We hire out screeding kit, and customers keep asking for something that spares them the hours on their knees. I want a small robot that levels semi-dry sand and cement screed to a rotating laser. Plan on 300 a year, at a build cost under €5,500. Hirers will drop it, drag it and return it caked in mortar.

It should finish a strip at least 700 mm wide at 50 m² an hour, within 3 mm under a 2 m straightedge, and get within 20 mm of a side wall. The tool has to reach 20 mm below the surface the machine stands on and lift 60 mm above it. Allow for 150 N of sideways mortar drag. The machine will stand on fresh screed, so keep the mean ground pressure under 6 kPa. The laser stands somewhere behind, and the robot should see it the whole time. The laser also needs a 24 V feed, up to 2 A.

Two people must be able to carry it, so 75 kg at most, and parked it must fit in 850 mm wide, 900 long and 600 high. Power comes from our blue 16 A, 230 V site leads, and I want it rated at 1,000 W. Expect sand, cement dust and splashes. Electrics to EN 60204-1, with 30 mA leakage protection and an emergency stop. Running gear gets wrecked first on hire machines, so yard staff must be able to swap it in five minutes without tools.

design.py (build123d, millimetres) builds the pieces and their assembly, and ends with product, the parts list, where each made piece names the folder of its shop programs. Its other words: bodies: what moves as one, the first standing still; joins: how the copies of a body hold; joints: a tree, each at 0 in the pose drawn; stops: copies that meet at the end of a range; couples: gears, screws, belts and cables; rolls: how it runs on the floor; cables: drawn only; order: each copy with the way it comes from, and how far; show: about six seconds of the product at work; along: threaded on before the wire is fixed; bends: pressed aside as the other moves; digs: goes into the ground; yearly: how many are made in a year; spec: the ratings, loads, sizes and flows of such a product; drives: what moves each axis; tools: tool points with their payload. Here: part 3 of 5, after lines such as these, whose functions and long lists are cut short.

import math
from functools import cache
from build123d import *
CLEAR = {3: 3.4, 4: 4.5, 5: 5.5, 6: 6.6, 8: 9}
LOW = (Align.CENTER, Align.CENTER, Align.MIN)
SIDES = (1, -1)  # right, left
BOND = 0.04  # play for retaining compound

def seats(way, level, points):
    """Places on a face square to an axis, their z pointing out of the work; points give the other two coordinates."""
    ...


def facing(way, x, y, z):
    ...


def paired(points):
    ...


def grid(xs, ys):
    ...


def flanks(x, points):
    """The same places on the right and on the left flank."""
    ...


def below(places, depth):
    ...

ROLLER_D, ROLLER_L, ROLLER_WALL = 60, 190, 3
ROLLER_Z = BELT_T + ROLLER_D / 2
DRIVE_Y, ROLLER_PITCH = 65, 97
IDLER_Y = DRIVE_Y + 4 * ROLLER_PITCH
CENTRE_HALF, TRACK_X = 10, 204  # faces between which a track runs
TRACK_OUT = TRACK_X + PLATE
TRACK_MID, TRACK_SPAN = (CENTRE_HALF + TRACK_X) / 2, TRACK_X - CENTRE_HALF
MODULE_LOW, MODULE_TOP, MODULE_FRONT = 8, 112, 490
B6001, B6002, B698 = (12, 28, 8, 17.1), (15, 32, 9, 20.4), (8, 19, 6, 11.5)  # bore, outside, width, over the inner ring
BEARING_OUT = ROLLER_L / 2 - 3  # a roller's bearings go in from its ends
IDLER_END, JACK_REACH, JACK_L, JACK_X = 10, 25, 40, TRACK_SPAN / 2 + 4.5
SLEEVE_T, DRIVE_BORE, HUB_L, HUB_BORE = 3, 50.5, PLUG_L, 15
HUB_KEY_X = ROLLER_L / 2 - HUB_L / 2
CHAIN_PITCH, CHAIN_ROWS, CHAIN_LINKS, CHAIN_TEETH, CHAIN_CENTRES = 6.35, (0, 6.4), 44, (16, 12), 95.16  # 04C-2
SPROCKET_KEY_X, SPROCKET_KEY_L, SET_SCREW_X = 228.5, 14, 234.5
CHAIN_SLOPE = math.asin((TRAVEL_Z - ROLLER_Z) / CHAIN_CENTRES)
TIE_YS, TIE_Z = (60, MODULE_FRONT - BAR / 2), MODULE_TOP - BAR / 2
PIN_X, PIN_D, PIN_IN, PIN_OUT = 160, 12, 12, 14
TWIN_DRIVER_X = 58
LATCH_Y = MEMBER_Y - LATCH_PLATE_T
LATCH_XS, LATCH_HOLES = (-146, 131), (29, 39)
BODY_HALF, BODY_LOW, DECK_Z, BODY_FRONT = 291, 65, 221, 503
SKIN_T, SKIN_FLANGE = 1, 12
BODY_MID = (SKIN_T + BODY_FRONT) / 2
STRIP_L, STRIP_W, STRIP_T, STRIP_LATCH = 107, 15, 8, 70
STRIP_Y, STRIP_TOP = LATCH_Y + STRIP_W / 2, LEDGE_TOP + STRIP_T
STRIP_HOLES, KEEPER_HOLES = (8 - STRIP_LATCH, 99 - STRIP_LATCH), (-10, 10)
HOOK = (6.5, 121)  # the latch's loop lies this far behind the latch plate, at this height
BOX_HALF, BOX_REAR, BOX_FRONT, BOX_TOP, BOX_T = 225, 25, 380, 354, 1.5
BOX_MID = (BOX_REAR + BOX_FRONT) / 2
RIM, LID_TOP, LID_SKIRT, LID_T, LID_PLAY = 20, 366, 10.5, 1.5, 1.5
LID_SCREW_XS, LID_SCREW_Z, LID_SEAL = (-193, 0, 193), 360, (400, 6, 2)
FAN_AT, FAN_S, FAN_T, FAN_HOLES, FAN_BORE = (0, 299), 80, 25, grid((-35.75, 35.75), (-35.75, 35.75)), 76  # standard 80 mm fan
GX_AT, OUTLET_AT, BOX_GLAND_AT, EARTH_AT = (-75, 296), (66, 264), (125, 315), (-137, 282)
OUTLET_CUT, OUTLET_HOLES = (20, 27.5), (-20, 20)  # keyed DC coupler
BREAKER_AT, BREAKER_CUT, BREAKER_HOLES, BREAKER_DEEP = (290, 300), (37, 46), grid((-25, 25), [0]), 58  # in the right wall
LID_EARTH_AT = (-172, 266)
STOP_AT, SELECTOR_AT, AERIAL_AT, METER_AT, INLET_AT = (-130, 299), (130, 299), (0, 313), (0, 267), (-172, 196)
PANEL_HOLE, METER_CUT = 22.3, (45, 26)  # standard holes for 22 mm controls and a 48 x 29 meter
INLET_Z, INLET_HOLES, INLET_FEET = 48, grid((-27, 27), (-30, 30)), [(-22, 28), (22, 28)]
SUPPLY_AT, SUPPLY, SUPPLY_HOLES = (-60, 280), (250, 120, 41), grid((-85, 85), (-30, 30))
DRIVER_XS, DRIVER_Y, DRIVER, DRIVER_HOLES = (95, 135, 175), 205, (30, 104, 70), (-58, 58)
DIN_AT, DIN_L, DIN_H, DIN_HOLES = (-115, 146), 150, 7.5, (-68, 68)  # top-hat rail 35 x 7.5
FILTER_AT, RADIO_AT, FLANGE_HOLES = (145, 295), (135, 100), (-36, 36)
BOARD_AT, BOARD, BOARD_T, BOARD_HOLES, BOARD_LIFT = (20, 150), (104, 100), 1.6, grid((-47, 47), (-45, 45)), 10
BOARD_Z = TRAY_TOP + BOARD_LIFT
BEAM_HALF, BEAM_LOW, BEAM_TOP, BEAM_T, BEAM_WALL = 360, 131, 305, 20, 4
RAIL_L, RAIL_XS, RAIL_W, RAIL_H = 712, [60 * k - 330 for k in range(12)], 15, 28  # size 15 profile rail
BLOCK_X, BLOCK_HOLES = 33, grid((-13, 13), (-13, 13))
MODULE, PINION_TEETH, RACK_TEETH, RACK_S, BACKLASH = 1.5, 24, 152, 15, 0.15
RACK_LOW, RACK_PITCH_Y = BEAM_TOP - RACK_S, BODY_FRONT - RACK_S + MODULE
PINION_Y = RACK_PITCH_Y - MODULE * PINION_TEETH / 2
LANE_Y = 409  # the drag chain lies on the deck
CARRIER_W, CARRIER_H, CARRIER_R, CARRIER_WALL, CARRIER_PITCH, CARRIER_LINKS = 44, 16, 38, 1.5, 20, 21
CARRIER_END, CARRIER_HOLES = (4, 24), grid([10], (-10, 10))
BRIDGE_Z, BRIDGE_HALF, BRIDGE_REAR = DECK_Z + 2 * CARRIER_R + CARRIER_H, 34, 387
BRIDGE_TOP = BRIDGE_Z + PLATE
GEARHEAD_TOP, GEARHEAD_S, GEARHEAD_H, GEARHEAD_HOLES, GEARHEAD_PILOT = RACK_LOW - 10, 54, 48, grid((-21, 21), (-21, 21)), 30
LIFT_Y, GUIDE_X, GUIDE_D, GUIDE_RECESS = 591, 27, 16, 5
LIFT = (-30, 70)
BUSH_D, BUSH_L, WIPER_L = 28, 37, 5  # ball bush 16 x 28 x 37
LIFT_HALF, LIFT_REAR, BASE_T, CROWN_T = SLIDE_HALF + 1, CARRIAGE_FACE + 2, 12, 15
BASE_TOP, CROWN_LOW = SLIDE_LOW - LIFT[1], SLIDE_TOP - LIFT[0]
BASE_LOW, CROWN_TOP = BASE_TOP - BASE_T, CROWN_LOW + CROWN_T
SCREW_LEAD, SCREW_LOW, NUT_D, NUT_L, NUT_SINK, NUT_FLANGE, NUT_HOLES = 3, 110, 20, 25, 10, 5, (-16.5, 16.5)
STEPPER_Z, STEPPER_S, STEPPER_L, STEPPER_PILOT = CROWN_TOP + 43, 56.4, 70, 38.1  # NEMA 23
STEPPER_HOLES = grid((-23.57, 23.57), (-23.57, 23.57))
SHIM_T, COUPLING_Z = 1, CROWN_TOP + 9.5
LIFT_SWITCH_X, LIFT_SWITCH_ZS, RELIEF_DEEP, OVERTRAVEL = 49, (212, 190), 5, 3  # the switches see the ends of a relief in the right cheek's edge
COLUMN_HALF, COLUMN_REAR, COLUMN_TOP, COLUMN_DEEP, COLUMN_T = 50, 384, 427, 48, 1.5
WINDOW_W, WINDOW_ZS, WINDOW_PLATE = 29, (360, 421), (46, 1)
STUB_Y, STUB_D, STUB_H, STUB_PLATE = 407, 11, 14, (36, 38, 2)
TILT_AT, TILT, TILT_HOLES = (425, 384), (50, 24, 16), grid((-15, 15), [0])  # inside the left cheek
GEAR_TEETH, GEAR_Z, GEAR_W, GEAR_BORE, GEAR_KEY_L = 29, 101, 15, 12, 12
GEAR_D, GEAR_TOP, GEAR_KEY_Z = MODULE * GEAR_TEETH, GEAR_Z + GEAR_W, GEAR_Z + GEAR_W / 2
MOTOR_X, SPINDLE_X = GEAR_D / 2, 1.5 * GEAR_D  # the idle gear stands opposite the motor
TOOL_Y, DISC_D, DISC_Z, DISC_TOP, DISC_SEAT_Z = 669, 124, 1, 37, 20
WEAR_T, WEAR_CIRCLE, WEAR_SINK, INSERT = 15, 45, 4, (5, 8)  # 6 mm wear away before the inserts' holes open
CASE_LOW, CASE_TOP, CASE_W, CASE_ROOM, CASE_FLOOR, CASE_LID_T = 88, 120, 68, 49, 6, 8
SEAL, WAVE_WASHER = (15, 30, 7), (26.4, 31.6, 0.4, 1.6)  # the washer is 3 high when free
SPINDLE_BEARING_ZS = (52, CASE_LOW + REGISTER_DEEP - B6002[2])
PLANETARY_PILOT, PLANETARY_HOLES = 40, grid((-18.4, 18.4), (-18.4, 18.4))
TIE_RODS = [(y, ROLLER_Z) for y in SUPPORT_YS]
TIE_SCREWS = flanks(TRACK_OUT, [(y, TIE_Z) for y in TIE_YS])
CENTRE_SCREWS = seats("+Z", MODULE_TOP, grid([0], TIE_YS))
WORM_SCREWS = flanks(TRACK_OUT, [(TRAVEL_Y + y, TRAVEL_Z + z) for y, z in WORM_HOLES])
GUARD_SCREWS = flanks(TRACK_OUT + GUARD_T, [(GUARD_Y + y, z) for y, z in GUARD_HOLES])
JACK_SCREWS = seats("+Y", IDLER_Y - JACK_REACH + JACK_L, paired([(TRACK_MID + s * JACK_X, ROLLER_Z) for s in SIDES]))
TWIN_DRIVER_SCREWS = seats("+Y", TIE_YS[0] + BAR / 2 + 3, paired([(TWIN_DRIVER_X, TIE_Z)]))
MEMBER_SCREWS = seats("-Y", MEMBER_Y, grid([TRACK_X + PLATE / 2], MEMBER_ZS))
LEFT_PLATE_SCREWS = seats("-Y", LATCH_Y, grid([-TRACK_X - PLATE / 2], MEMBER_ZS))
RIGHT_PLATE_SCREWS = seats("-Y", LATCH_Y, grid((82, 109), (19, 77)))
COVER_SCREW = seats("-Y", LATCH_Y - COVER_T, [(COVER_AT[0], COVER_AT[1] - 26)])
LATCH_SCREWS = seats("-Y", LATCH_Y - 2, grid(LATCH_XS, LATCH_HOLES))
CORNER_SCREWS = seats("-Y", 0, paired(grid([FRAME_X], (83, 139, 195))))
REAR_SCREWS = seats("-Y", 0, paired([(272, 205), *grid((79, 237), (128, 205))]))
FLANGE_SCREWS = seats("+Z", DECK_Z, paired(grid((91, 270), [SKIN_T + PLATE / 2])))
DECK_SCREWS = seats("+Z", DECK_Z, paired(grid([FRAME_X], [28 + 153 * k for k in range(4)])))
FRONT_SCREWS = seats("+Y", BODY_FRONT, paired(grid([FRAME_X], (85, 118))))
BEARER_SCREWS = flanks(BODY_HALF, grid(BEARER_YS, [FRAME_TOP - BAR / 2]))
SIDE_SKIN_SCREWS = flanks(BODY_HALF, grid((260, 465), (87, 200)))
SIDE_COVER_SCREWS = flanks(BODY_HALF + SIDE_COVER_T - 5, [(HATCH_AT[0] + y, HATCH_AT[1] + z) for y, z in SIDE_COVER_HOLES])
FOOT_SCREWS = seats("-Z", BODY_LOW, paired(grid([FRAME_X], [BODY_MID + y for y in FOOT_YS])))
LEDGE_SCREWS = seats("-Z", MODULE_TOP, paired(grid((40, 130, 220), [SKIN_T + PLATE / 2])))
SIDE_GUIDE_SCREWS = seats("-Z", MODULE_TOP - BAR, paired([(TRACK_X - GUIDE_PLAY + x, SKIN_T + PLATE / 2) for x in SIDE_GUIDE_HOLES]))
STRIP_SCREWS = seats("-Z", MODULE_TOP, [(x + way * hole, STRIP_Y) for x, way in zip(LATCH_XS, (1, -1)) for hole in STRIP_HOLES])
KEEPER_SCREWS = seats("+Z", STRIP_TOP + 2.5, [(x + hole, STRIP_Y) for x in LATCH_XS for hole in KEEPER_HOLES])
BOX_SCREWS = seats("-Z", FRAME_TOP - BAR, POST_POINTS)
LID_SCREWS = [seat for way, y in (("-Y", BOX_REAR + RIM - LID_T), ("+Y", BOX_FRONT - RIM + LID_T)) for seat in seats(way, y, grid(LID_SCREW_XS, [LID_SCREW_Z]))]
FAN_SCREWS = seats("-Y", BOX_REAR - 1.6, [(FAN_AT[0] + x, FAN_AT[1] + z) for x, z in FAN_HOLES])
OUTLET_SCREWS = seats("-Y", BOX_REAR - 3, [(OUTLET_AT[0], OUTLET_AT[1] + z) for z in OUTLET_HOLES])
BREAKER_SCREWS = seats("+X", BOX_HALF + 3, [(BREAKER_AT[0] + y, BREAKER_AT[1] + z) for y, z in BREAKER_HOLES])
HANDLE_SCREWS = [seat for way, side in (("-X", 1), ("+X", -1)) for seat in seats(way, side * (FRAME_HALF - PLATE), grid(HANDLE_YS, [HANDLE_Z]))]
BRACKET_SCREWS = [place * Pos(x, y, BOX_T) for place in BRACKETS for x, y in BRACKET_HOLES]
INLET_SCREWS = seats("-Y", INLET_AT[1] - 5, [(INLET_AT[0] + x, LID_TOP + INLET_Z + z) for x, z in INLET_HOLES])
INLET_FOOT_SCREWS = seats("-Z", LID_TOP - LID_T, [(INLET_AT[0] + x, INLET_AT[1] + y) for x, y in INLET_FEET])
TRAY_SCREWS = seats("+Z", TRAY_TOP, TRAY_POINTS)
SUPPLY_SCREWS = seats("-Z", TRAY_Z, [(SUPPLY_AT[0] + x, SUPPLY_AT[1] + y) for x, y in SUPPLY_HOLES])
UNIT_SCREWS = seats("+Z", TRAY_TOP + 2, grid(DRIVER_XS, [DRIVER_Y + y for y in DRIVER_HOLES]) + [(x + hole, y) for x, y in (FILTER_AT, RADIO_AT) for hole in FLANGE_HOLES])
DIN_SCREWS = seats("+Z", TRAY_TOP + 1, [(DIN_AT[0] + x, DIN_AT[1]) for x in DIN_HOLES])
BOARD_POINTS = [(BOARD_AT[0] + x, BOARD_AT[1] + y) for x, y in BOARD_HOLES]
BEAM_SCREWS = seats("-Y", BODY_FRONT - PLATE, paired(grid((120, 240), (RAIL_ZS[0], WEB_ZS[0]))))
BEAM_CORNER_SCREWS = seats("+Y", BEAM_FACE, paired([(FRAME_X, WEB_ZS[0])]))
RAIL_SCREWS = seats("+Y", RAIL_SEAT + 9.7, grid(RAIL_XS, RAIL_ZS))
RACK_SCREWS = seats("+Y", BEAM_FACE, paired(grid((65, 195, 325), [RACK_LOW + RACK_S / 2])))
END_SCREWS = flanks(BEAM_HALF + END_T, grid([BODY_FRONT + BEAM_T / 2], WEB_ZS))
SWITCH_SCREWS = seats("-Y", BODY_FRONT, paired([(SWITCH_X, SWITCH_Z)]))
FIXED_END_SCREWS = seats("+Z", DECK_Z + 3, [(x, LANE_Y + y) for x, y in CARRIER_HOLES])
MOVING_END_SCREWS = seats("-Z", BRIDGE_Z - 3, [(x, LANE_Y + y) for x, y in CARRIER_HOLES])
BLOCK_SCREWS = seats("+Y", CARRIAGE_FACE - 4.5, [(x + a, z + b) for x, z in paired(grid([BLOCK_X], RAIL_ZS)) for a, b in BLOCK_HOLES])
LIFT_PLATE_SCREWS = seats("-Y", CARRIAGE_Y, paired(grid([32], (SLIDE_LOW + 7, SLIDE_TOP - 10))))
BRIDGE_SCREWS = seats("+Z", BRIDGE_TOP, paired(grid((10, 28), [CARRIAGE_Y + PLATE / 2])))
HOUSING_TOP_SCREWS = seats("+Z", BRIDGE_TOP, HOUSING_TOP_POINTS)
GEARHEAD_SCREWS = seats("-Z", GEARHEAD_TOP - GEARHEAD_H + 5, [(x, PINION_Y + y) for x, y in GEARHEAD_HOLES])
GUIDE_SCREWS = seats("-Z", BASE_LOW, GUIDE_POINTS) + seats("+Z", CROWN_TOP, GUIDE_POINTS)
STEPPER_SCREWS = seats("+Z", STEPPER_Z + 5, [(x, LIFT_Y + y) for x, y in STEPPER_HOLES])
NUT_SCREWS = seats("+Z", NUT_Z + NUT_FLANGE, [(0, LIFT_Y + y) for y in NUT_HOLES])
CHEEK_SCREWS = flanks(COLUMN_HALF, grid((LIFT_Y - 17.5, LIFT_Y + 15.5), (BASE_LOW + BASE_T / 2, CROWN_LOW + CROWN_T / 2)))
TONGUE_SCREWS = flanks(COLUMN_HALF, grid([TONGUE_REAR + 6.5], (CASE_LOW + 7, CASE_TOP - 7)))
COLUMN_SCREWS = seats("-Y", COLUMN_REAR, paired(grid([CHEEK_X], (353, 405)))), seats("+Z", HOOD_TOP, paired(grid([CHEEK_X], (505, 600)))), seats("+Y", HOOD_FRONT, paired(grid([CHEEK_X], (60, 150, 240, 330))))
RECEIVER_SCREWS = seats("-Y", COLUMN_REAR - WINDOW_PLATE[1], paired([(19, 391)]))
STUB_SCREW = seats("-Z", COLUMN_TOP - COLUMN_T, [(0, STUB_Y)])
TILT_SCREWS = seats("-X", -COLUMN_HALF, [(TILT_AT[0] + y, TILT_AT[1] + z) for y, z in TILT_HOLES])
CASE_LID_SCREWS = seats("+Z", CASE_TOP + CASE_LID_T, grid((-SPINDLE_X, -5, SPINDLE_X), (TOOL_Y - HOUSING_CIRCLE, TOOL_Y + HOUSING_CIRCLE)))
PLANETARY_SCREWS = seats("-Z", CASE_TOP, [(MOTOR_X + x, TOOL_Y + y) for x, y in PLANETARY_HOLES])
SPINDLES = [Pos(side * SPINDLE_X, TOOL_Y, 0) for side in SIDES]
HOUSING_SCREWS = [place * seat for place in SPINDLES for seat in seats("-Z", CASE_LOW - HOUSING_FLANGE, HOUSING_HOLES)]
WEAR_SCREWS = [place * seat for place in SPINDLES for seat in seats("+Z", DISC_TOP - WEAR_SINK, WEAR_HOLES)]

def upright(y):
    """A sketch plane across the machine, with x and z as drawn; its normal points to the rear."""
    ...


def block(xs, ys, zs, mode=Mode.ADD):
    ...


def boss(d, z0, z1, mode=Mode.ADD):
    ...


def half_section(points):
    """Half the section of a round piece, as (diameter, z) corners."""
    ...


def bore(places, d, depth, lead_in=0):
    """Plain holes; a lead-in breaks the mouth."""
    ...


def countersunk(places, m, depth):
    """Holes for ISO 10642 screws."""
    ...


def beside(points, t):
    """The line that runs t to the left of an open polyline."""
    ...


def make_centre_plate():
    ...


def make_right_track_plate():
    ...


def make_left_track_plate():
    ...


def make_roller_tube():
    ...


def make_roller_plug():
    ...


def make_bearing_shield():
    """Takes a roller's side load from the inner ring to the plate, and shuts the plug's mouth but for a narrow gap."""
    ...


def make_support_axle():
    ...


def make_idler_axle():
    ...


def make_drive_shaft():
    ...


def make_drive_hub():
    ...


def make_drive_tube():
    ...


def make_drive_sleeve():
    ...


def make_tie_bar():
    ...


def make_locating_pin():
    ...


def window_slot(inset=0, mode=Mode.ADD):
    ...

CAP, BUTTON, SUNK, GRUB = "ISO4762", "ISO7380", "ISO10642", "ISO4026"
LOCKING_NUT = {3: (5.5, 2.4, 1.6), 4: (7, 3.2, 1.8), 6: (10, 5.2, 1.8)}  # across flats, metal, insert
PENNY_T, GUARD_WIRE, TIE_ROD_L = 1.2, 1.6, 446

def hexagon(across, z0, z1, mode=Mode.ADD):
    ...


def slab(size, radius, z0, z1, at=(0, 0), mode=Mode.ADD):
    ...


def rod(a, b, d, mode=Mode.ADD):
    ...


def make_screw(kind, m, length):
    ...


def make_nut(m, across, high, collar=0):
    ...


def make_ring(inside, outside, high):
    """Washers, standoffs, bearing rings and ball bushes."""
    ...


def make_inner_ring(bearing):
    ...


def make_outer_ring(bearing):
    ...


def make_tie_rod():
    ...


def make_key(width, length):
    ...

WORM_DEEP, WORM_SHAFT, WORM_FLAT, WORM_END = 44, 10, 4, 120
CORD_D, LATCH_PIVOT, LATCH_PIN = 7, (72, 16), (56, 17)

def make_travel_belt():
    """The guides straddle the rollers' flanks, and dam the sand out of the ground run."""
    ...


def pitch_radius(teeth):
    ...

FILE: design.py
def make_chain():
    (n1, n2), (r1, r2) = CHAIN_TEETH, map(pitch_radius, CHAIN_TEETH)
    lean = math.asin((r1 - r2) / CHAIN_CENTRES)
    wrap, run = n1 * (0.25 + lean / math.tau), CHAIN_CENTRES * math.cos(lean) / CHAIN_PITCH

    def pin(k):
        if k < wrap:
            return -r1 * math.cos(k * math.tau / n1), r1 * math.sin(k * math.tau / n1)
        if k < wrap + run:
            along = (k - wrap) * CHAIN_PITCH
            return r1 * math.sin(lean) + along * math.cos(lean), r1 * math.cos(lean) - along * math.sin(lean)
        turn = (CHAIN_LINKS / 2 - k) * math.tau / n2
        return CHAIN_CENTRES + r2 * math.cos(turn), r2 * math.sin(turn)

    upper = [pin(k) for k in range(CHAIN_LINKS // 2 + 1)]
    pins = upper + [(x, -y) for x, y in upper[-2:0:-1]]
    loop = [pins[-1], *pins, pins[0]]
    with BuildSketch() as plates:
        Polygon(*beside(loop, 2.3)[1:-1][::-1], align=None)
        Polygon(*beside(loop, -2.3)[1:-1][::-1], align=None, mode=Mode.SUBTRACT)
        with Locations(*pins):
            Circle(3)
    with BuildPart() as chain:
        for z, t in ((-3.95, 2.4), (1.55, CHAIN_ROWS[1] - 3.1), (CHAIN_ROWS[1] + 1.55, 2.4)):
            extrude(Pos(0, 0, z) * plates.sketch, amount=t, dir=(0, 0, 1))
        with Locations(*[(*at, z) for at in pins for z in CHAIN_ROWS]):
            Cylinder(1.65, 3.1)
    return chain.part


def make_twin_driver():
    with BuildPart() as driver:
        block((-50, 50), (0, 60), (-30, 10))
        block((-TWIN_DRIVER_X - 7, TWIN_DRIVER_X + 7), (0, 3), (-8, 8))
        for k in range(9):
            block((10 * k - 42.5, 10 * k - 37.5), (4, 60), (4, 10), Mode.SUBTRACT)
        bore(seats("+Y", 3, paired([(TWIN_DRIVER_X, 0)])), CLEAR[4], 3)
    return driver.part


# ---- Toggle latch: y is the height over the floor, z stands off the latch plate
def make_latch_base():
    (y, z) = LATCH_PIVOT
    with BuildPart() as base:
        slab((34, 54), 3, 0, 2, (0, 51))
        for x in (12.2, -14.2):
            with BuildSketch(Plane.YZ.offset(x)) as ear:
                Polygon((46, 1), (y + 5, 1), (y + 5, z + 5), (y - 8, z + 5), (46, 7), align=None)
                fillet(ear.vertices().group_by(Axis.Y)[-1], 4)
            extrude(amount=2)
            rod((x - 2.2, y, z), (x + 4.2, y, z), 4)
        bore(seats("+Z", 2, grid([0], LATCH_HOLES)), CLEAR[4], 2)
        block((-5, 5), (18.8, 25.5), (0, 1.5))  # the safety catch: a sprung hook over the lever's end
        block((-5, 5), (18.8, 20.3), (0, 21.5))
        block((-5, 5), (18.8, 23.5), (20, 21.5))
    return base.part


def make_latch_lever():
    with BuildPart() as lever:
        with BuildSketch(Plane.YZ) as side:
            Polygon((21, 14), (44, 11), (LATCH_PIVOT[0] + 5, 11), (LATCH_PIVOT[0] + 5, 22), (48, 22), (21, 19), align=None)
            fillet(side.vertices().group_by(Axis.X)[-1], 4.5)
        extrude(amount=12, both=True)
        block((-10, 10), (23, 80), (0, 30), Mode.SUBTRACT)
        rod((-12, *LATCH_PIVOT), (12, *LATCH_PIVOT), 4.1, Mode.SUBTRACT)
        rod((-12, *LATCH_PIN), (12, *LATCH_PIN), 4.1, Mode.SUBTRACT)
    return lever.part


def make_latch_loop():
    pin, bar = Vector(0, *LATCH_PIN), Vector(0, HOOK[1], HOOK[0])
    lie = Plane(pin, x_dir=(1, 0, 0), z_dir=Vector(1, 0, 0).cross(bar - pin))
    reach = (bar - pin).length
    with BuildPart() as loop:
        with BuildLine(lie) as wire:
            FilletPolyline((0, reach - 31), (23, reach), (-23, reach), radius=4, close=True)
        with BuildSketch(Plane(bar, z_dir=(1, 0, 0))):
            Circle(2)
        sweep(path=wire.wire())
        with Locations(lie):
            rod((0, -11, 0), (0, reach - 27.5, 0), 3.8)
            rod((-9.8, 0, 0), (9.8, 0, 0), 7)
            rod((-12, 0, 0), (12, 0, 0), 4)
    return loop.part


def make_keeper():
    y, z = -STRIP_W / 2 - HOOK[0], HOOK[1] - STRIP_TOP
    with BuildPart() as keeper:
        slab((34, STRIP_W), 7, 0, 2.5)
        with BuildSketch(Plane.YZ) as hook:
            Polygon((-STRIP_W / 2, 0), (-STRIP_W / 2, 2.5), (y + 2, 2.5), (y + 2, z - 2), (y - 2, z - 2), (y - 2, z + 1), (y - 4, z + 1), (y - 4, z - 4), (y + 4, z - 4), (y + 4, 0), align=None)
            fillet(hook.vertices().group_by(Axis.Y)[0], 3.9)
            fillet([v for v in hook.vertices() if abs(v.Y - z + 2) < 0.01 or (abs(v.X - y - 2) < 0.01 and v.Y > 2)], 1.9)
        extrude(amount=7, both=True)
        countersunk(seats("+Z", 2.5, grid(KEEPER_HOLES, [0])), 4, 2.5)
    return keeper.part


# ---- Bought for the box's walls: z = 0 is the wall's outside
GX_L, OUTLET_FLANGE = 53, 3


def make_fan_frame():
    with BuildPart() as frame:
        slab((FAN_S, FAN_S), 4, -FAN_T, 0)
        boss(FAN_BORE, 2 - FAN_T, 0, Mode.SUBTRACT)
        with BuildSketch(Plane.XY.offset(-FAN_T)):
            Circle(FAN_BORE / 2)
            Circle(17.5, mode=Mode.SUBTRACT)
            for turn in (45, 135):
                Rectangle(FAN_S, 4, rotation=turn, mode=Mode.SUBTRACT)
        extrude(amount=2, mode=Mode.SUBTRACT)
        boss(8, 2 - FAN_T, -6)
        bore(seats("+Z", 0, FAN_HOLES), 4.3, FAN_T)
    return frame.part


def make_fan_rotor():
    with BuildPart() as rotor:
        boss(35, 3 - FAN_T, -1.5)
        with PolarLocations(26, 7):
            with Locations((0, 0, -12)):
                Box(19, 20, 1.2, rotation=(50, 0, 0))
        boss(8.1, 3 - FAN_T, -5.9, Mode.SUBTRACT)
    return rotor.part


def make_fan_guard():
    with BuildPart() as guard:
        with Locations(*FAN_HOLES):
            Cylinder(3.9, GUARD_WIRE, align=LOW)
        for x, y in FAN_HOLES[:2]:
            rod((x, y, GUARD_WIRE / 2), (-x, -y, GUARD_WIRE / 2), GUARD_WIRE - 0.1)
        with Locations((0, 0, 2)):
            for d in (74, 58, 42, 27):
                Torus(d / 2, GUARD_WIRE / 2)
        boss(19, 0.3, 2.6)
        bore(seats("+Z", GUARD_WIRE, FAN_HOLES), CLEAR[4], GUARD_WIRE)
    return guard.part


def make_signal_socket():
    with BuildPart() as socket:
        revolve(half_section([(0, -10), (16, -10), (16, 0), (19, 0), (19, 1.5), (16, 1.5), (16, 8), (13, 8), (13, 1), (0, 1)]), Axis.Z)
    return socket.part


def make_signal_plug():
    with BuildPart() as plug:
        revolve(half_section([(0, 1.5), (12.8, 1.5), (12.8, 8), (16, 8), (16, 2), (19, 2), (19, 12), (17, 13), (15, 13), (15, 17), (16.5, 17), (16.5, 22), (15, 23), (15, 40), (11, 45), (11, GX_L), (0, GX_L)]), Axis.Z)
        block((-8, 8), (-2, 2), (GX_L - 7, GX_L - 1))
        with PolarLocations(9.7, 18):
            Cylinder(0.6, 12, align=LOW, mode=Mode.SUBTRACT)
    return plug.part


def make_outlet():
    with BuildPart() as outlet:
        with BuildSketch() as flange:
            Polygon((13, -16), (13, 16), (4, 25), (-4, 25), (-13, 16), (-13, -16), (-4, -25), (4, -25), align=None)
            fillet(flange.vertices(), 3)
        extrude(amount=OUTLET_FLANGE)
        slab((OUTLET_CUT[0] - 0.3, OUTLET_CUT[1] - 0.3), 1.2, -20, 0)
        slab((16, 23), 2, -14, OUTLET_FLANGE, mode=Mode.SUBTRACT)
        slab((11, 18), 2, -14, OUTLET_FLANGE - 1)  # holds the socket contacts
        block((-8, -5), (-1.5, 1.5), (-14, OUTLET_FLANGE - 1))  # this key bars mains couplers
        bore(seats("+Z", OUTLET_FLANGE, grid([0], OUTLET_HOLES)), CLEAR[3], OUTLET_FLANGE)
    return outlet.part


def ribbed_sleeve(length):
    """The half section of a plug's strain relief."""
    steps = [(15 - 5 * k / 5, length * k / 5) for k in range(5)]
    return half_section([(0, 0), *[corner for d, z in steps for corner in ((d, z), (d, z + length / 8), (d - 3, z + length / 8), (d - 3, z + length / 5))], (0, length)])


def make_power_plug():
    with BuildPart() as plug:
        slab((16.06, 23.06), 2, -13, OUTLET_FLANGE)
        slab((11.4, 18.4), 2, -13, OUTLET_FLANGE, mode=Mode.SUBTRACT)
        block((-9, -5), (-1.7, 1.7), (-13, OUTLET_FLANGE), Mode.SUBTRACT)
        slab((22, 28), 3, OUTLET_FLANGE, 24)
        slab((18, 28), 3, 24, 38)
        chamfer(plug.edges().group_by(Axis.Z)[-1], 2)
        with Locations(facing("-Y", 0, -12, 30)):
            add(Solid.revolve(ribbed_sleeve(26).face(), 360, Axis.Z))
    return plug.part


def make_loose_plug():
    with BuildPart() as plug:
        revolve(ribbed_sleeve(20), Axis.Z)
        slab((25, 18), 3, -20, 0)
        slab((23, 15.5), 2, -38, -20)
        bore(seats("-Z", -38, paired([(4.5, 0)])), 3.5, 12)
    return plug.part


def make_breaker():
    """Its lever and test button lie under a clear flap outside the box."""
    with BuildPart() as breaker:
        slab((62, 56), 4, 0, 3)
        slab((40, 50), 4, 3, 14)
        slab((BREAKER_CUT[0] - 1, BREAKER_CUT[1] - 1), 1, -BREAKER_DEEP, 0)
        bore(seats("+Z", 3, BREAKER_HOLES), CLEAR[4], 3)
    return breaker.part


def make_lid_seal():
    with BuildPart() as seal:
        Box(*LID_SEAL, align=LOW)
        bore(seats("-Z", 0, grid(LID_SCREW_XS, [0])), CLEAR[3], LID_SEAL[2])
    return seal.part


def make_earth_tag():
    with BuildPart() as tag:
        boss(8, 0, 0.8)
        block((-2, 2), (-14, 0), (0, 0.8))
        block((-2, 2), (-14, -8), (0, 4))
        Hole(2.15)
    return tag.part


# ---- Bought for the lid: z = 0 is its top
INLET_FLANGE, INLET_DEEP, FLAP_PIN, CONTACTS_LOW = (68, 76, 5), 56, (-36.5, 11), -47


def make_inlet_box():
    w, top, wall = INLET_FLANGE[0], INLET_Z + INLET_FLANGE[1] / 2 - 1, 2.5
    with BuildPart() as box:
        with BuildSketch(Plane.YZ):
            Polygon((0, 0), (INLET_DEEP, 0), (INLET_DEEP, top - 26), (3, top), (0, top), align=None)
        extrude(amount=w / 2 - 1, both=True)
        fillet(box.edges().filter_by(Plane.YZ).group_by(Axis.Z)[-2], 4)
        with BuildSketch(Plane.YZ):
            Polygon((0, 10), (INLET_DEEP - wall, 10), (INLET_DEEP - wall, top - 28), (0, top - wall), align=None)
        extrude(amount=22, both=True, mode=Mode.SUBTRACT)
        rod((0, 28, 0), (0, 28, -3), 16)
        bore(seats("-Z", -3, [(0, 28)]), 13.5, 13)
        bore(seats("-Z", 0, INLET_FEET), 4, 9)
        bore(seats("-Y", 0, [(x, INLET_Z + z) for x, z in INLET_HOLES]), 4, 9)
    return box.part


def make_inlet():
    """Its z points out of the back box."""
    (w, h, t) = INLET_FLANGE
    with BuildPart() as inlet:
        slab((w, h), 6, 0, t)
        boss(50, t, t + 11)
        boss(36, -14, 0)
        boss(44, t, t + 11, Mode.SUBTRACT)
        with PolarLocations(8.5, 3, 270):
            Cylinder(2.5, t + 10, align=LOW)
        block((-6, 6), (-40, -24), (0, t + 11))
        rod((-6, *FLAP_PIN), (6, *FLAP_PIN), 3, Mode.SUBTRACT)
        bore(seats("+Z", t, INLET_HOLES), CLEAR[4], t)
    return inlet.part


def make_inlet_flap():
    low = INLET_FLANGE[2] + 11
    with BuildPart() as flap:
        boss(58, low, low + 5)
        fillet(flap.edges().group_by(Axis.Z)[-1], 2.5)
        block((-11, 11), (-43, -20), (low, low + 4))
        slab((12, 10), 3, low, low + 3, (0, 29))
        for side in SIDES:
            block((side * 6.1, side * 11), (-43, -33), (low - 9, low))
        rod((-7, *FLAP_PIN), (7, *FLAP_PIN), 3)
        slab((30, 24), 1, low + 4, low + 5, mode=Mode.SUBTRACT)
        with Locations((0, 0, low + 4)):
            with GridLocations(1, 3.5, 1, 6):
                Box(24, 1.2, 0.6, align=LOW)
    return flap.part


def make_switch_body():
    """The bezel and barrel of a 22 mm control."""
    with BuildPart() as body:
        boss(29.5, 0, 11)
        fillet(body.edges().group_by(Axis.Z)[-1], 1.2)
        add(Pos(0, 0, 3) * make_ring(28, 30, 4.5), mode=Mode.SUBTRACT)
        boss(22, -13, 0)
        boss(22.1, 5, 11, Mode.SUBTRACT)
    return body.part


def make_contact_block():
    with BuildPart() as contacts:
        slab((29.5, 29.5), 2, -19, -13)
        for x in (-5, 5):
            block((x - 4.85, x + 4.85), (-19, 19), (CONTACTS_LOW, -19))
    return contacts.part


def make_stop_head():
    with BuildPart() as head:
        boss(36, 20, 30)
        fillet(head.edges().group_by(Axis.Z)[-1], 5)
        boss(22, 9, 20)
        boss(18, 29.5, 30, Mode.SUBTRACT)
    return head.part


def make_selector_knob():
    with BuildPart() as knob:
        boss(22, 5.1, 13)
        with BuildSketch(Plane.XY.offset(13)):
            RectangleRounded(24, 8, 3, rotation=45)
        extrude(amount=17, taper=3)
    return knob.part


def make_aerial():
    with BuildPart() as aerial:
        boss(27, 0, 33)
        fillet(aerial.edges().group_by(Axis.Z)[-1], 13)
        hexagon(28, 0, 15)
        boss(16, -10, 0)
    return aerial.part


def make_voltmeter():
    (w, h) = METER_CUT
    with BuildPart() as meter:
        slab((w + 3, h + 3), 1, 0, 3)
        slab((w - 8, h - 10), 1, 1.5, 3, mode=Mode.SUBTRACT)
        slab((w - 0.2, h - 0.2), 0.6, -18, 0)
        with BuildSketch(Plane.XZ):
            Polygon((-w / 2 - 0.5, -LID_T), (-w / 2 + 0.1, -7), (w / 2 - 0.1, -7), (w / 2 + 0.5, -LID_T), align=None)
        extrude(amount=4, both=True)
        for side in SIDES:
            block((side * (w / 2 - 1.1), side * (w / 2 - 2.5)), (-h, h), (-12, 0), Mode.SUBTRACT)  # frees the catch
    return meter.part


# ---- Bought for the electronics plate
FILTER, RADIO, MODULE_HALF, MODULE_H, TERMINAL_H = (60, 40, 28), (60, 40, 22), 41, 66, 20


def make_supply():
    (l, w, h) = SUPPLY
    with BuildPart() as supply:
        Box(l, w, h, align=LOW)
        block((l / 2 - 16, l / 2), (-w / 2 + 2, w / 2 - 2), (TERMINAL_H, h), Mode.SUBTRACT)  # its terminals
        bore(seats("-Z", 0, SUPPLY_HOLES), 4, 5)
    return supply.part


def flanged_case(size, holes):
    with BuildPart() as case:
        Box(*size, align=LOW)
        Box(*[2 * abs(at) + 12 if at else side for at, side in zip(holes[0], size)], 2, align=LOW)
        bore(seats("+Z", 2, holes), CLEAR[4], 2)
    return case.part


def make_driver():
    with BuildPart() as driver:
        add(flanged_case(DRIVER, grid([0], DRIVER_HOLES)))
        with Locations((-DRIVER[0] / 2, 0, DRIVER[2] / 2 + 2)):
            with GridLocations(1, 8, 1, 12):
                Box(12, 4, DRIVER[2], mode=Mode.SUBTRACT)
    return driver.part


def make_filter():
    return flanged_case(FILTER, grid(FLANGE_HOLES, [0]))


def make_radio():
    return flanged_case(RADIO, grid(FLANGE_HOLES, [0]))


def make_din_rail():
    half = [(13.5, 0), (13.5, DIN_H - 1), (17.5, DIN_H - 1), (17.5, DIN_H), (12.5, DIN_H), (12.5, 1)]
    with BuildPart() as rail:
        with BuildSketch(Plane.YZ):
            Polygon(*half, *[(-y, z) for y, z in half[::-1]], align=None)
        extrude(amount=DIN_L / 2, both=True)
        bore(seats("+Z", 1, grid(DIN_HOLES, [0])), CLEAR[4], 1)
    return rail.part


def make_din_module():
    """Two modules wide, with the catch that grips the rail's lips."""
    half = [(17.5, DIN_H), (17.5, DIN_H - 1), (16.9, DIN_H - 1), (18, 3), (19, 3), (19, 20), (20.5, 20), (20.5, 3), (MODULE_HALF, 3), (MODULE_HALF, 50), (22.5, 50), (22.5, MODULE_H)]
    with BuildPart() as module:
        with BuildSketch(Plane.YZ):
            Polygon(*half, *[(-y, z) for y, z in half[::-1]], align=None)
        extrude(amount=18, both=True)
        block((-14, 14), (-4, 4), (MODULE_H, MODULE_H + 6))
    return module.part


# ---- Bought for beam, carriage and tool
SWEEP_MOTOR_END, SWEEP_PLUG_X, SWEEP_PLUG_H, BRAKE, SWITCH_T, BARREL_Y, BARREL_L = 120, 95, 27, (46, 25), 10, LIFT_REAR - 1, 30
COUPLING_L, COUPLING_ZS, LOCK_NUT_Z = 25, (COUPLING_Z + 6.5, COUPLING_Z + 19.5), CROWN_TOP + SHIM_T
LOWER_RUN, UPPER_RUN = DECK_Z + CARRIER_H / 2, BRIDGE_Z - CARRIER_H / 2  # middle line of the drag chain
CARRIER_RUN = (CARRIER_LINKS * CARRIER_PITCH - math.pi * CARRIER_R) / 2
LOOP_X = CARRIER_END[0] - CARRIER_RUN
RECEIVER_HALF, RECEIVER_FRONT, RECEIVER_LOW = 23, 415, BRIDGE_TOP - LIFT[0] + 2
MAST_Z, MAST_D, MAST_LEAD = COLUMN_TOP + STUB_PLATE[2] + 3, 60, 28  # the mast receiver stands on the stub's flange; its lead enters so far above
TOOL_MOTOR_Z, TOOL_MOTOR_L, TOOL_SHAFT = CASE_TOP + CASE_LID_T, 155, 15


def rail_section(play):
    half = [(7.5, 0), (7.5, 7), (5.5, 9), (5.5, 11), (7.5, 13), (7.5, 15)]
    half = [(y + play, z + (play if z == 15 else 0)) for y, z in half]
    with BuildSketch(Plane.YZ) as section:
        Polygon(*half, *[(-y, z) for y, z in half[::-1]], align=None)
    return section.sketch


def make_rail():
    with BuildPart() as rail:
        extrude(rail_section(0), amount=RAIL_L / 2, both=True)
        bore(seats("+Z", 15, grid(RAIL_XS, [0])), 7.5, 5.3)
        bore(seats("+Z", 15, grid(RAIL_XS, [0])), CLEAR[4], 15)
    return rail.part


def make_rail_block():
    with BuildPart() as carriage:
        block((-19.7, 19.7), (-17, 17), (4.3, RAIL_H))
        block((-30.7, 30.7), (-16.5, 16.5), (4.3, RAIL_H - 1))
        extrude(rail_section(0.04), amount=31, both=True, mode=Mode.SUBTRACT)
        bore(seats("+Z", RAIL_H, BLOCK_HOLES), 4, 5)
    return carriage.part


def make_sweep_switch():
    with BuildPart() as switch:
        slab((28, 20), 2, 0, SWITCH_T)
        bore(seats("-Z", 0, [(0, 0)]), 4, 8)
    return switch.part


def make_lift_switch():
    with BuildPart() as switch:
        boss(8, -BARREL_L, 0)
    return switch.part

def make_sweep_motor():
    with BuildPart() as motor:
        slab((GEARHEAD_S, GEARHEAD_S), 4, -GEARHEAD_H, 0)
        boss(GEARHEAD_PILOT - 0.03, 0, 3)
        rod((GEARHEAD_S / 2, 0, -GEARHEAD_H / 2), (SWEEP_MOTOR_END, 0, -GEARHEAD_H / 2), GEARHEAD_H - 1)
        rod((-GEARHEAD_S / 2, 0, -GEARHEAD_H / 2), (-GEARHEAD_S / 2 - BRAKE[1], 0, -GEARHEAD_H / 2), BRAKE[0])  # on the input shaft's free end
        block((SWEEP_PLUG_X - 10, SWEEP_PLUG_X + 10), (-7, 7), (-GEARHEAD_H / 2, SWEEP_PLUG_H - GEARHEAD_H / 2))  # its socket faces up
        boss(15.1, -15, 3, Mode.SUBTRACT)
        bore(seats("-Z", -GEARHEAD_H, GEARHEAD_HOLES), 9, 5)
        bore(seats("+Z", 0, GEARHEAD_HOLES), CLEAR[5], GEARHEAD_H)
    return motor.part


def make_sweep_motor_shaft():
    shoulder = RACK_LOW - GEARHEAD_TOP
    with BuildPart() as shaft:
        boss(15, -14.9, shoulder)
        boss(12, shoulder, shoulder + RACK_S - 0.5)
        block((0, 7.5), (-2, 2), (shoulder + 1, shoulder + RACK_S - 1.5))  # its key
        bore(seats("+Z", shoulder + RACK_S - 0.5, [(0, 0)]), 4, 11)
    return shaft.part


@cache
def make_carrier_end():
    inside = CARRIER_W / 2 - CARRIER_WALL
    with BuildPart() as end:
        block(CARRIER_END, (-CARRIER_W / 2, CARRIER_W / 2), (0, CARRIER_H))
        block(CARRIER_END, (-inside, inside), (3, CARRIER_H), Mode.SUBTRACT)
        with Locations((CARRIER_END[1], 0, 0)):
            with GridLocations(1, 5, 1, 8):
                Box(16, 2, 6, mode=Mode.SUBTRACT)  # the cables are tied to this comb
        bore(seats("+Z", 3, CARRIER_HOLES), CLEAR[4], 3)
    return end.part


def make_drag_chain():
    """Two side bands with a pair of cross bars at each link, and the end that is screwed to the deck."""
    def station(k):
        along = (k + 0.5) * CARRIER_PITCH - CARRIER_RUN
        turn = min(max(along / CARRIER_R, 0), math.pi)
        return Pos(LOOP_X, LOWER_RUN + CARRIER_R) * Rot(0, 0, -math.degrees(turn)) * Pos(turn * CARRIER_R - along, -CARRIER_R)

    with BuildSketch() as band:
        with Locations((CARRIER_END[0], LOWER_RUN + CARRIER_R)):
            SlotCenterToCenter(2 * CARRIER_RUN, 2 * CARRIER_R + CARRIER_H)
            SlotCenterToCenter(2 * CARRIER_RUN, 2 * CARRIER_R - CARRIER_H, mode=Mode.SUBTRACT)
            Rectangle(4 * CARRIER_RUN, 4 * CARRIER_R, align=(Align.MIN, Align.CENTER), mode=Mode.SUBTRACT)
    with BuildPart() as chain:
        for side in SIDES:
            extrude(upright(LANE_Y + side * CARRIER_W / 2) * band.sketch, amount=CARRIER_WALL, dir=(0, -side, 0))
        with BuildSketch(upright(LANE_Y)):
            with Locations(*[station(k) * Pos(0, side * (CARRIER_H / 2 - CARRIER_WALL)) for k in range(CARRIER_LINKS) for side in SIDES]):
                Rectangle(8, CARRIER_WALL)
        extrude(amount=CARRIER_W / 2, both=True)
        add(Pos(0, LANE_Y, DECK_Z) * make_carrier_end())
    return chain.part


def make_lead_screw():
    top, shoulder = COUPLING_Z + COUPLING_L / 2 - 1, CROWN_TOP - 2 * B698[2]
    with BuildPart() as screw:
        revolve(half_section([(0, SCREW_LOW), (10, SCREW_LOW), (12, SCREW_LOW + 1), (12, CROWN_LOW), (11, CROWN_LOW), (11, shoulder), (8, shoulder), (8, COUPLING_Z - 0.5), (6, COUPLING_Z - 0.5), (6, top), (0, top)]), Axis.Z)
        block((-3, 3), (2.5, 3), (COUPLING_Z + 2, top), Mode.SUBTRACT)
    return screw.part


def make_lead_nut():
    with BuildPart() as nut:
        boss(NUT_D, NUT_FLANGE - NUT_L, 0)
        slab((22, 42), 8, 0, NUT_FLANGE)
        Hole(6.03)
        bore(seats("+Z", NUT_FLANGE, grid([0], NUT_HOLES)), CLEAR[4], NUT_FLANGE)
    return nut.part


def make_coupling():
    with BuildPart() as coupling:
        revolve(half_section([(6, 0), (20, 0), (20, COUPLING_L), (8, COUPLING_L), (8, COUPLING_L / 2 - 0.5), (6, COUPLING_L / 2 - 0.5)]), Axis.Z)
        bore(seats("+Y", 10, [(0, z - COUPLING_Z) for z in COUPLING_ZS]), 4, 10)
    return coupling.part


def make_lift_motor():
    with BuildPart() as motor:
        slab((STEPPER_S, STEPPER_S), 4, 0, STEPPER_L)
        with Locations(*[(1.15 * x, 1.15 * y, 5) for x, y in STEPPER_HOLES]):
            Box(16, 16, STEPPER_L, align=LOW, mode=Mode.SUBTRACT)
        boss(STEPPER_PILOT, -1.6, 0)
        boss(8.1, -1.6, 20, Mode.SUBTRACT)
        bore(seats("+Z", 5, STEPPER_HOLES), 5.1, 5)
    return motor.part


def make_lift_motor_shaft():
    with BuildPart() as shaft:
        boss(8, -21, 19.9)
        block((-4, 4), (3.5, 4), (-21, -6), Mode.SUBTRACT)
    return shaft.part


def receiver_window(mode):
    with BuildSketch(upright(COLUMN_REAR + COLUMN_T + 2)) as pane:
        window_slot(1)
        with Locations((0, WINDOW_ZS[0] + 6)):
            Rectangle(3, 100, align=(Align.CENTER, Align.MIN), mode=Mode.SUBTRACT)
    extrude(pane.sketch, amount=2, mode=mode)


def make_receiver():
    rear, middle = COLUMN_REAR + COLUMN_T, sum(WINDOW_ZS) / 2
    with BuildPart() as receiver:
        block((-RECEIVER_HALF, RECEIVER_HALF), (rear, RECEIVER_FRONT), (RECEIVER_LOW, WINDOW_ZS[1] + 1))
        receiver_window(Mode.SUBTRACT)
        rod((0, rear, middle), (0, rear - 1, middle), 2.8)  # a screw head on the window's bar
        bore(below(RECEIVER_SCREWS, WINDOW_PLATE[1] + COLUMN_T), 3, 7)
    return receiver.part


def make_tilt_sensor():
    with BuildPart() as sensor:
        slab(TILT[:2], 3, 0, TILT[2])
        bore(seats("-Z", 0, TILT_HOLES), 4, 8)
    return sensor.part


def make_receiver_window():
    with BuildPart() as pane:
        receiver_window(Mode.ADD)
    return pane.part


def make_mast_receiver():
    """It sees all round; its clamp is drawn closed on the stub."""
    grip = STUB_D - 0.03
    with BuildPart() as receiver:
        revolve(half_section([(0, 12), (grip, 12), (grip, 0), (19, 0), (19, 24), (MAST_D, 24), (MAST_D, 32), (MAST_D - 4, 32), (MAST_D - 4, 82), (MAST_D, 82), (MAST_D, 90), (0, 90)]), Axis.Z)
    return receiver.part


def make_tool_motor():
    with BuildPart() as motor:
        revolve(half_section([(0, 15), (TOOL_SHAFT + 0.1, 15), (TOOL_SHAFT + 0.1, -3), (PLANETARY_PILOT - 0.03, -3), (PLANETARY_PILOT - 0.03, 0), (60, 0), (60, 60), (57, 60),
                              (57, TOOL_MOTOR_L - 2), (53, TOOL_MOTOR_L), (0, TOOL_MOTOR_L)]), Axis.Z)
        add(Pos(0, 0, TOOL_MOTOR_L) * make_ring(13, 16, 8))  # its socket
        bore(seats("-Z", 0, PLANETARY_HOLES), 5, 10)
    return motor.part


def make_tool_motor_shaft():
    shoulder, end = GEAR_TOP - TOOL_MOTOR_Z, GEAR_Z + 0.5 - TOOL_MOTOR_Z
    with BuildPart() as shaft:
        boss(TOOL_SHAFT, shoulder, 14.9)
        boss(GEAR_BORE, end, shoulder)
        block((0, GEAR_BORE / 2 + 1.5), (-2, 2), (end + 1, shoulder - 1))  # its key
        bore(seats("-Z", end, [(0, 0)]), 4, 11)
    return shaft.part


def lip_ring(shaft, outside, high):
    with BuildPart() as seal:
        revolve(half_section([(shaft, 0), (outside, 0), (outside, high), (outside - 4, high), (outside - 4, 2), (shaft + 4, 2), (shaft + 4, high - 1.5), (shaft, high - 1.5)]), Axis.Z)
    return seal.part


def make_seal():
    return lip_ring(*SEAL)


def make_wiper():
    return lip_ring(GUIDE_D, BUSH_D + BOND, WIPER_L)


# ---- Where the copies stand
TRACKS = flanks(TRACK_MID, [(DRIVE_Y, ROLLER_Z)])
DRIVES = [place * Rot(0, 0, side * math.degrees(CHAIN_SLOPE)) for place, side in zip(TRACKS, SIDES)]  # their x points at the motor
SUPPORTS, IDLERS = flanks(TRACK_MID, TIE_RODS), flanks(TRACK_MID, [(IDLER_Y, ROLLER_Z)])
ROLLERS = SUPPORTS + IDLERS
MOTOR_SHAFTS = [place * Pos(CHAIN_CENTRES, 0, TRACK_X - TRACK_MID) for place in DRIVES]
LATCHES = seats("-Y", LATCH_Y, grid(LATCH_XS, [0]))
ON_WALL = {name: seats("-Y", BOX_REAR, [at])[0] for name, at in dict(fan=FAN_AT, signal=GX_AT, outlet=OUTLET_AT, gland=BOX_GLAND_AT, earth=EARTH_AT).items()}
ON_LID = {name: Pos(*at, LID_TOP) for name, at in dict(stop=STOP_AT, selector=SELECTOR_AT, aerial=AERIAL_AT, meter=METER_AT, inlet=INLET_AT, earth=LID_EARTH_AT).items()}
INLET = facing("-Y", *INLET_AT, LID_TOP + INLET_Z)
LOOSE_PLUG = Location((175, -60, 128), (0, 28, 0))
HALF_TURN, FLIP = Rot(0, 0, 180), Rot(180, 0, 0)
RIGHT_LEFT = [Pos(0, BODY_MID, 0), Pos(0, BODY_MID, 0) * HALF_TURN]
BOX_SIDES = [Pos(0, BOX_MID, 0), Pos(0, BOX_MID, 0) * HALF_TURN]
LIFT_AXIS, TOOL_AXIS, IDLE_AXIS, PINION_AXIS = Pos(0, LIFT_Y, 0), Pos(MOTOR_X, TOOL_Y, 0), Pos(-MOTOR_X, TOOL_Y, 0), Pos(0, PINION_Y, 0)
LID_SEALS = [place * Pos(0, 0, -LID_T - LID_PLAY) for place in LID_SCREWS[1::3]]
WELD_NUTS = [place * Pos(0, 0, -LID_T - LID_PLAY - BOX_T) * FLIP for place in LID_SCREWS]
LIFT_SWITCHES = seats("+Y", BARREL_Y, grid([LIFT_SWITCH_X], LIFT_SWITCH_ZS))
DRIVE_BEARINGS = [place * Pos(0, 0, z) for place in DRIVES for z in (-TRACK_SPAN / 2 - B6001[2], TRACK_SPAN / 2)]
ROLLER_BEARINGS = [place * Pos(0, 0, z) for place in ROLLERS for z in (-BEARING_OUT, BEARING_OUT - B6001[2])]
SHIELDS = [place * end for place in ROLLERS for end in (Pos(0, 0, -BEARING_OUT) * FLIP, Pos(0, 0, BEARING_OUT))]
SCREW_BEARINGS = [LIFT_AXIS * Pos(0, 0, CROWN_TOP - k * B698[2]) for k in (2, 1)]
SPINDLE_BEARINGS = [place * Pos(0, 0, z) for place in SPINDLES for z in SPINDLE_BEARING_ZS]
ROLLER_ENDS = [Pos(0, 0, -ROLLER_L / 2), Pos(0, 0, ROLLER_L / 2) * FLIP]
END_WASHERS = [*[place * end for place in SPINDLES for end in (Pos(0, 0, DISC_SEAT_Z) * FLIP, Pos(0, 0, GEAR_TOP))], PINION_AXIS * Pos(0, 0, BEAM_TOP), TOOL_AXIS * Pos(0, 0, GEAR_Z) * FLIP]
INSERTS = below(WEAR_SCREWS, DISC_TOP - WEAR_SINK - DISC_Z - WEAR_T)


def behind(places, depth):
    """For a nut: turned over, on the far side of what the screw passes."""
    return [place * FLIP for place in below(places, depth)]


def radial(place, r, z):
    return place * facing("+X", r, 0, z)


# Screws in tapped holes, set screws and jack screws are set with medium threadlocker; the lid's and the covers' go in dry.
SCREWS = {
    "Tie bar screw": (CAP, 6, 20, TIE_SCREWS),
    "Centre plate screw": (CAP, 6, 35, CENTRE_SCREWS),
    "Travel motor screw": (BUTTON, 4, 16, WORM_SCREWS),
    "Chain guard screw": (BUTTON, 4, 8, GUARD_SCREWS),
    "Jack screw": (GRUB, 5, JACK_L, JACK_SCREWS),
    "Roller sprocket screw": (GRUB, 4, 5, [radial(place, 12.5, SET_SCREW_X - TRACK_MID) for place in DRIVES]),
    "Motor sprocket screw": (GRUB, 4, 4, [radial(place, WORM_FLAT + 4, SET_SCREW_X - TRACK_X) for place in MOTOR_SHAFTS]),
    "Twin driver screw": (CAP, 4, 12, TWIN_DRIVER_SCREWS),
    "Rear member screw": (SUNK, 5, 16, MEMBER_SCREWS),
    "Left plate screw": (BUTTON, 5, 20, LEFT_PLATE_SCREWS),
    "Right plate screw": (BUTTON, 5, 10, RIGHT_PLATE_SCREWS),
    "Round cover screw": (BUTTON, 4, 8, COVER_SCREW),
    "Latch screw": (BUTTON, 4, 12, LATCH_SCREWS),
    "Corner screw": (BUTTON, 4, 20, CORNER_SCREWS),
    "Rear skin screw": (BUTTON, 4, 8, REAR_SCREWS + FLANGE_SCREWS),
    "Deck screw": (BUTTON, 4, 8, DECK_SCREWS),
    "Side skin screw": (BUTTON, 4, 8, SIDE_SKIN_SCREWS),
    "Front bulkhead screw": (CAP, 5, 20, FRONT_SCREWS),
    "Bearer screw": (BUTTON, 6, 25, BEARER_SCREWS),
    "Side cover screw": (CAP, 4, 20, SIDE_COVER_SCREWS),
    "Foot screw": (SUNK, 5, 16, FOOT_SCREWS),
    "Ledge screw": (SUNK, 4, 12, LEDGE_SCREWS),
    "Side guide screw": (CAP, 4, 35, SIDE_GUIDE_SCREWS),
    "Strip screw": (SUNK, 4, 10, STRIP_SCREWS),
    "Keeper screw": (SUNK, 4, 10, KEEPER_SCREWS),
    "Box screw": (CAP, 8, 40, BOX_SCREWS),
    "Lid screw": (BUTTON, 3, 8, LID_SCREWS),
    "Fan screw": (CAP, 4, 35, FAN_SCREWS),
    "Outlet screw": (BUTTON, 3, 10, OUTLET_SCREWS),
    "Breaker screw": (BUTTON, 4, 12, BREAKER_SCREWS),
    "Earth screw": (BUTTON, 4, 10, [ON_WALL["earth"], ON_LID["earth"]]),
    "Handle screw": (CAP, 8, 25, HANDLE_SCREWS),
    "Bracket screw": (BUTTON, 4, 10, BRACKET_SCREWS),
    "Inlet screw": (BUTTON, 4, 12, INLET_SCREWS),
    "Inlet box screw": (BUTTON, 4, 8, INLET_FOOT_SCREWS),
    "Electronics plate screw": (BUTTON, 4, 10, TRAY_SCREWS),
    "Supply screw": (BUTTON, 4, 8, SUPPLY_SCREWS),
    "Unit screw": (BUTTON, 4, 6, UNIT_SCREWS + DIN_SCREWS),
    "Board screw": (BUTTON, 3, 6, seats("+Z", BOARD_Z + BOARD_T, BOARD_POINTS)),
    "Beam screw": (CAP, 6, 20, BEAM_SCREWS),
    "Beam corner screw": (CAP, 5, 40, BEAM_CORNER_SCREWS),
    "Rail screw": (CAP, 4, 20, RAIL_SCREWS),
    "Rack screw": (SUNK, 4, 25, RACK_SCREWS),
    "Beam end screw": (BUTTON, 5, 16, END_SCREWS),
    "Sweep switch screw": (BUTTON, 4, 25, SWITCH_SCREWS),
    "Fixed end screw": (BUTTON, 4, 12, FIXED_END_SCREWS),
    "Moving end screw": (BUTTON, 4, 10, MOVING_END_SCREWS),
    "Block screw": (CAP, 4, 10, BLOCK_SCREWS),
    "Lift plate screw": (CAP, 6, 20, LIFT_PLATE_SCREWS),
    "Bridge screw": (CAP, 5, 20, BRIDGE_SCREWS),
    "Pinion housing screw": (CAP, 5, 20, HOUSING_TOP_SCREWS),
    "Sweep motor screw": (CAP, 5, 50, GEARHEAD_SCREWS),
    "Guide screw": (SUNK, 6, 20, GUIDE_SCREWS),
    "Lift motor screw": (CAP, 4, 60, STEPPER_SCREWS),
    "Coupling screw": (GRUB, 4, 6, [facing("+Y", 0, LIFT_Y + r, z) for r, z in zip((8.5, 9.5), COUPLING_ZS)]),
    "Lead nut screw": (CAP, 4, 16, NUT_SCREWS),
    "Cheek screw": (BUTTON, 5, 16, CHEEK_SCREWS),
    "Tongue screw": (BUTTON, 6, 16, TONGUE_SCREWS),
    "Column screw": (BUTTON, 3, 8, [seat for row in COLUMN_SCREWS for seat in row]),
    "Receiver screw": (BUTTON, 3, 8, RECEIVER_SCREWS),
    "Stub screw": (BUTTON, 6, 10, STUB_SCREW),
    "Tilt sensor screw": (BUTTON, 4, 12, TILT_SCREWS),
    "Case lid screw": (CAP, 4, 16, CASE_LID_SCREWS),
    "Tool motor screw": (SUNK, 5, 16, PLANETARY_SCREWS),
    "Spindle housing screw": (BUTTON, 4, 12, HOUSING_SCREWS),
    "Shaft end screw": (BUTTON, 4, 8, below(END_WASHERS, -PENNY_T)),
    "Wear plate screw": (CAP, 4, 25, WEAR_SCREWS),
}
NUTS = {  # with a nylon insert
    "Fan nut": (4, behind(FAN_SCREWS, GUARD_WIRE + BOX_T + FAN_T)),
    "Outlet nut": (3, behind(OUTLET_SCREWS, OUTLET_FLANGE + BOX_T)),
    "Breaker nut": (4, behind(BREAKER_SCREWS, 3 + BOX_T)),
    "Earth nut": (4, behind([ON_WALL["earth"]], BOX_T + 0.8) + behind([ON_LID["earth"]], LID_T + 0.8)),
    "Bracket nut": (4, behind(BRACKET_SCREWS, BOX_T + LID_T)),
    "Fixed end nut": (4, behind(FIXED_END_SCREWS, 3 + SKIN_T)),
}


def placed(places, piece):
    return [place * piece for place in places]


def screws(name):
    return placed(SCREWS[name][3], make_screw(*SCREWS[name][:3]))


def nuts(name):
    m, places = NUTS[name]
    return placed(places, make_nut(m, *LOCKING_NUT[m]))


if __name__ == "__main__":
    assembly = Compound(children=[
        Location() * make_centre_plate(),  # Centre plate-1
        Location() * make_right_track_plate(),  # Right track plate-1
        Location() * make_left_track_plate(),  # Left track plate-1
        *placed(ROLLERS, make_roller_tube()),  # Roller tube
        *placed([place * end for place in ROLLERS for end in ROLLER_ENDS], make_roller_plug()),  # Roller plug
        *placed(ROLLER_BEARINGS, make_inner_ring(B6001)),  # Roller bearing inner
        *placed(ROLLER_BEARINGS, make_outer_ring(B6001)),  # Roller bearing outer
        *placed(SHIELDS, make_bearing_shield()),  # Bearing shield
        *placed(SUPPORTS, make_support_axle()),  # Support axle
        *placed(IDLERS, make_idler_axle()),  # Idler axle
        *placed(DRIVES, make_drive_shaft()),  # Drive shaft
        *placed([place * end for place in DRIVES for end in ROLLER_ENDS], make_drive_hub()),  # Drive hub
        *placed([place * Pos(HUB_BORE / 2 - 3, 0, z) for place in DRIVES for z in (-HUB_KEY_X, HUB_KEY_X)], make_key(5, 16)),  # Hub key
        *placed(DRIVES, make_drive_tube()),  # Drive tube
        *placed(DRIVES, make_drive_sleeve()),  # Drive sleeve
        *placed(DRIVE_BEARINGS, make_inner_ring(B6001)),  # Drive bearing inner
        *placed(DRIVE_BEARINGS, make_outer_ring(B6001)),  # Drive bearing outer
        *placed(flanks(TRACK_MID, [((DRIVE_Y + IDLER_Y) / 2, ROLLER_Z)]), make_travel_belt()),  # Travel belt
        *placed(seats("+X", TIE_ROD_L / 2, TIE_RODS), make_tie_rod()),  # Tie rod
        *placed(flanks(TRACK_OUT, TIE_RODS), make_nut(6, *LOCKING_NUT[6])),  # Tie rod nut
        *placed([Pos(0, y, TIE_Z) for y in TIE_YS], make_tie_bar()),  # Tie bar
        *placed(seats("+Y", MODULE_FRONT, paired([(PIN_X, TIE_Z)])), make_locating_pin()),  # Locating pin
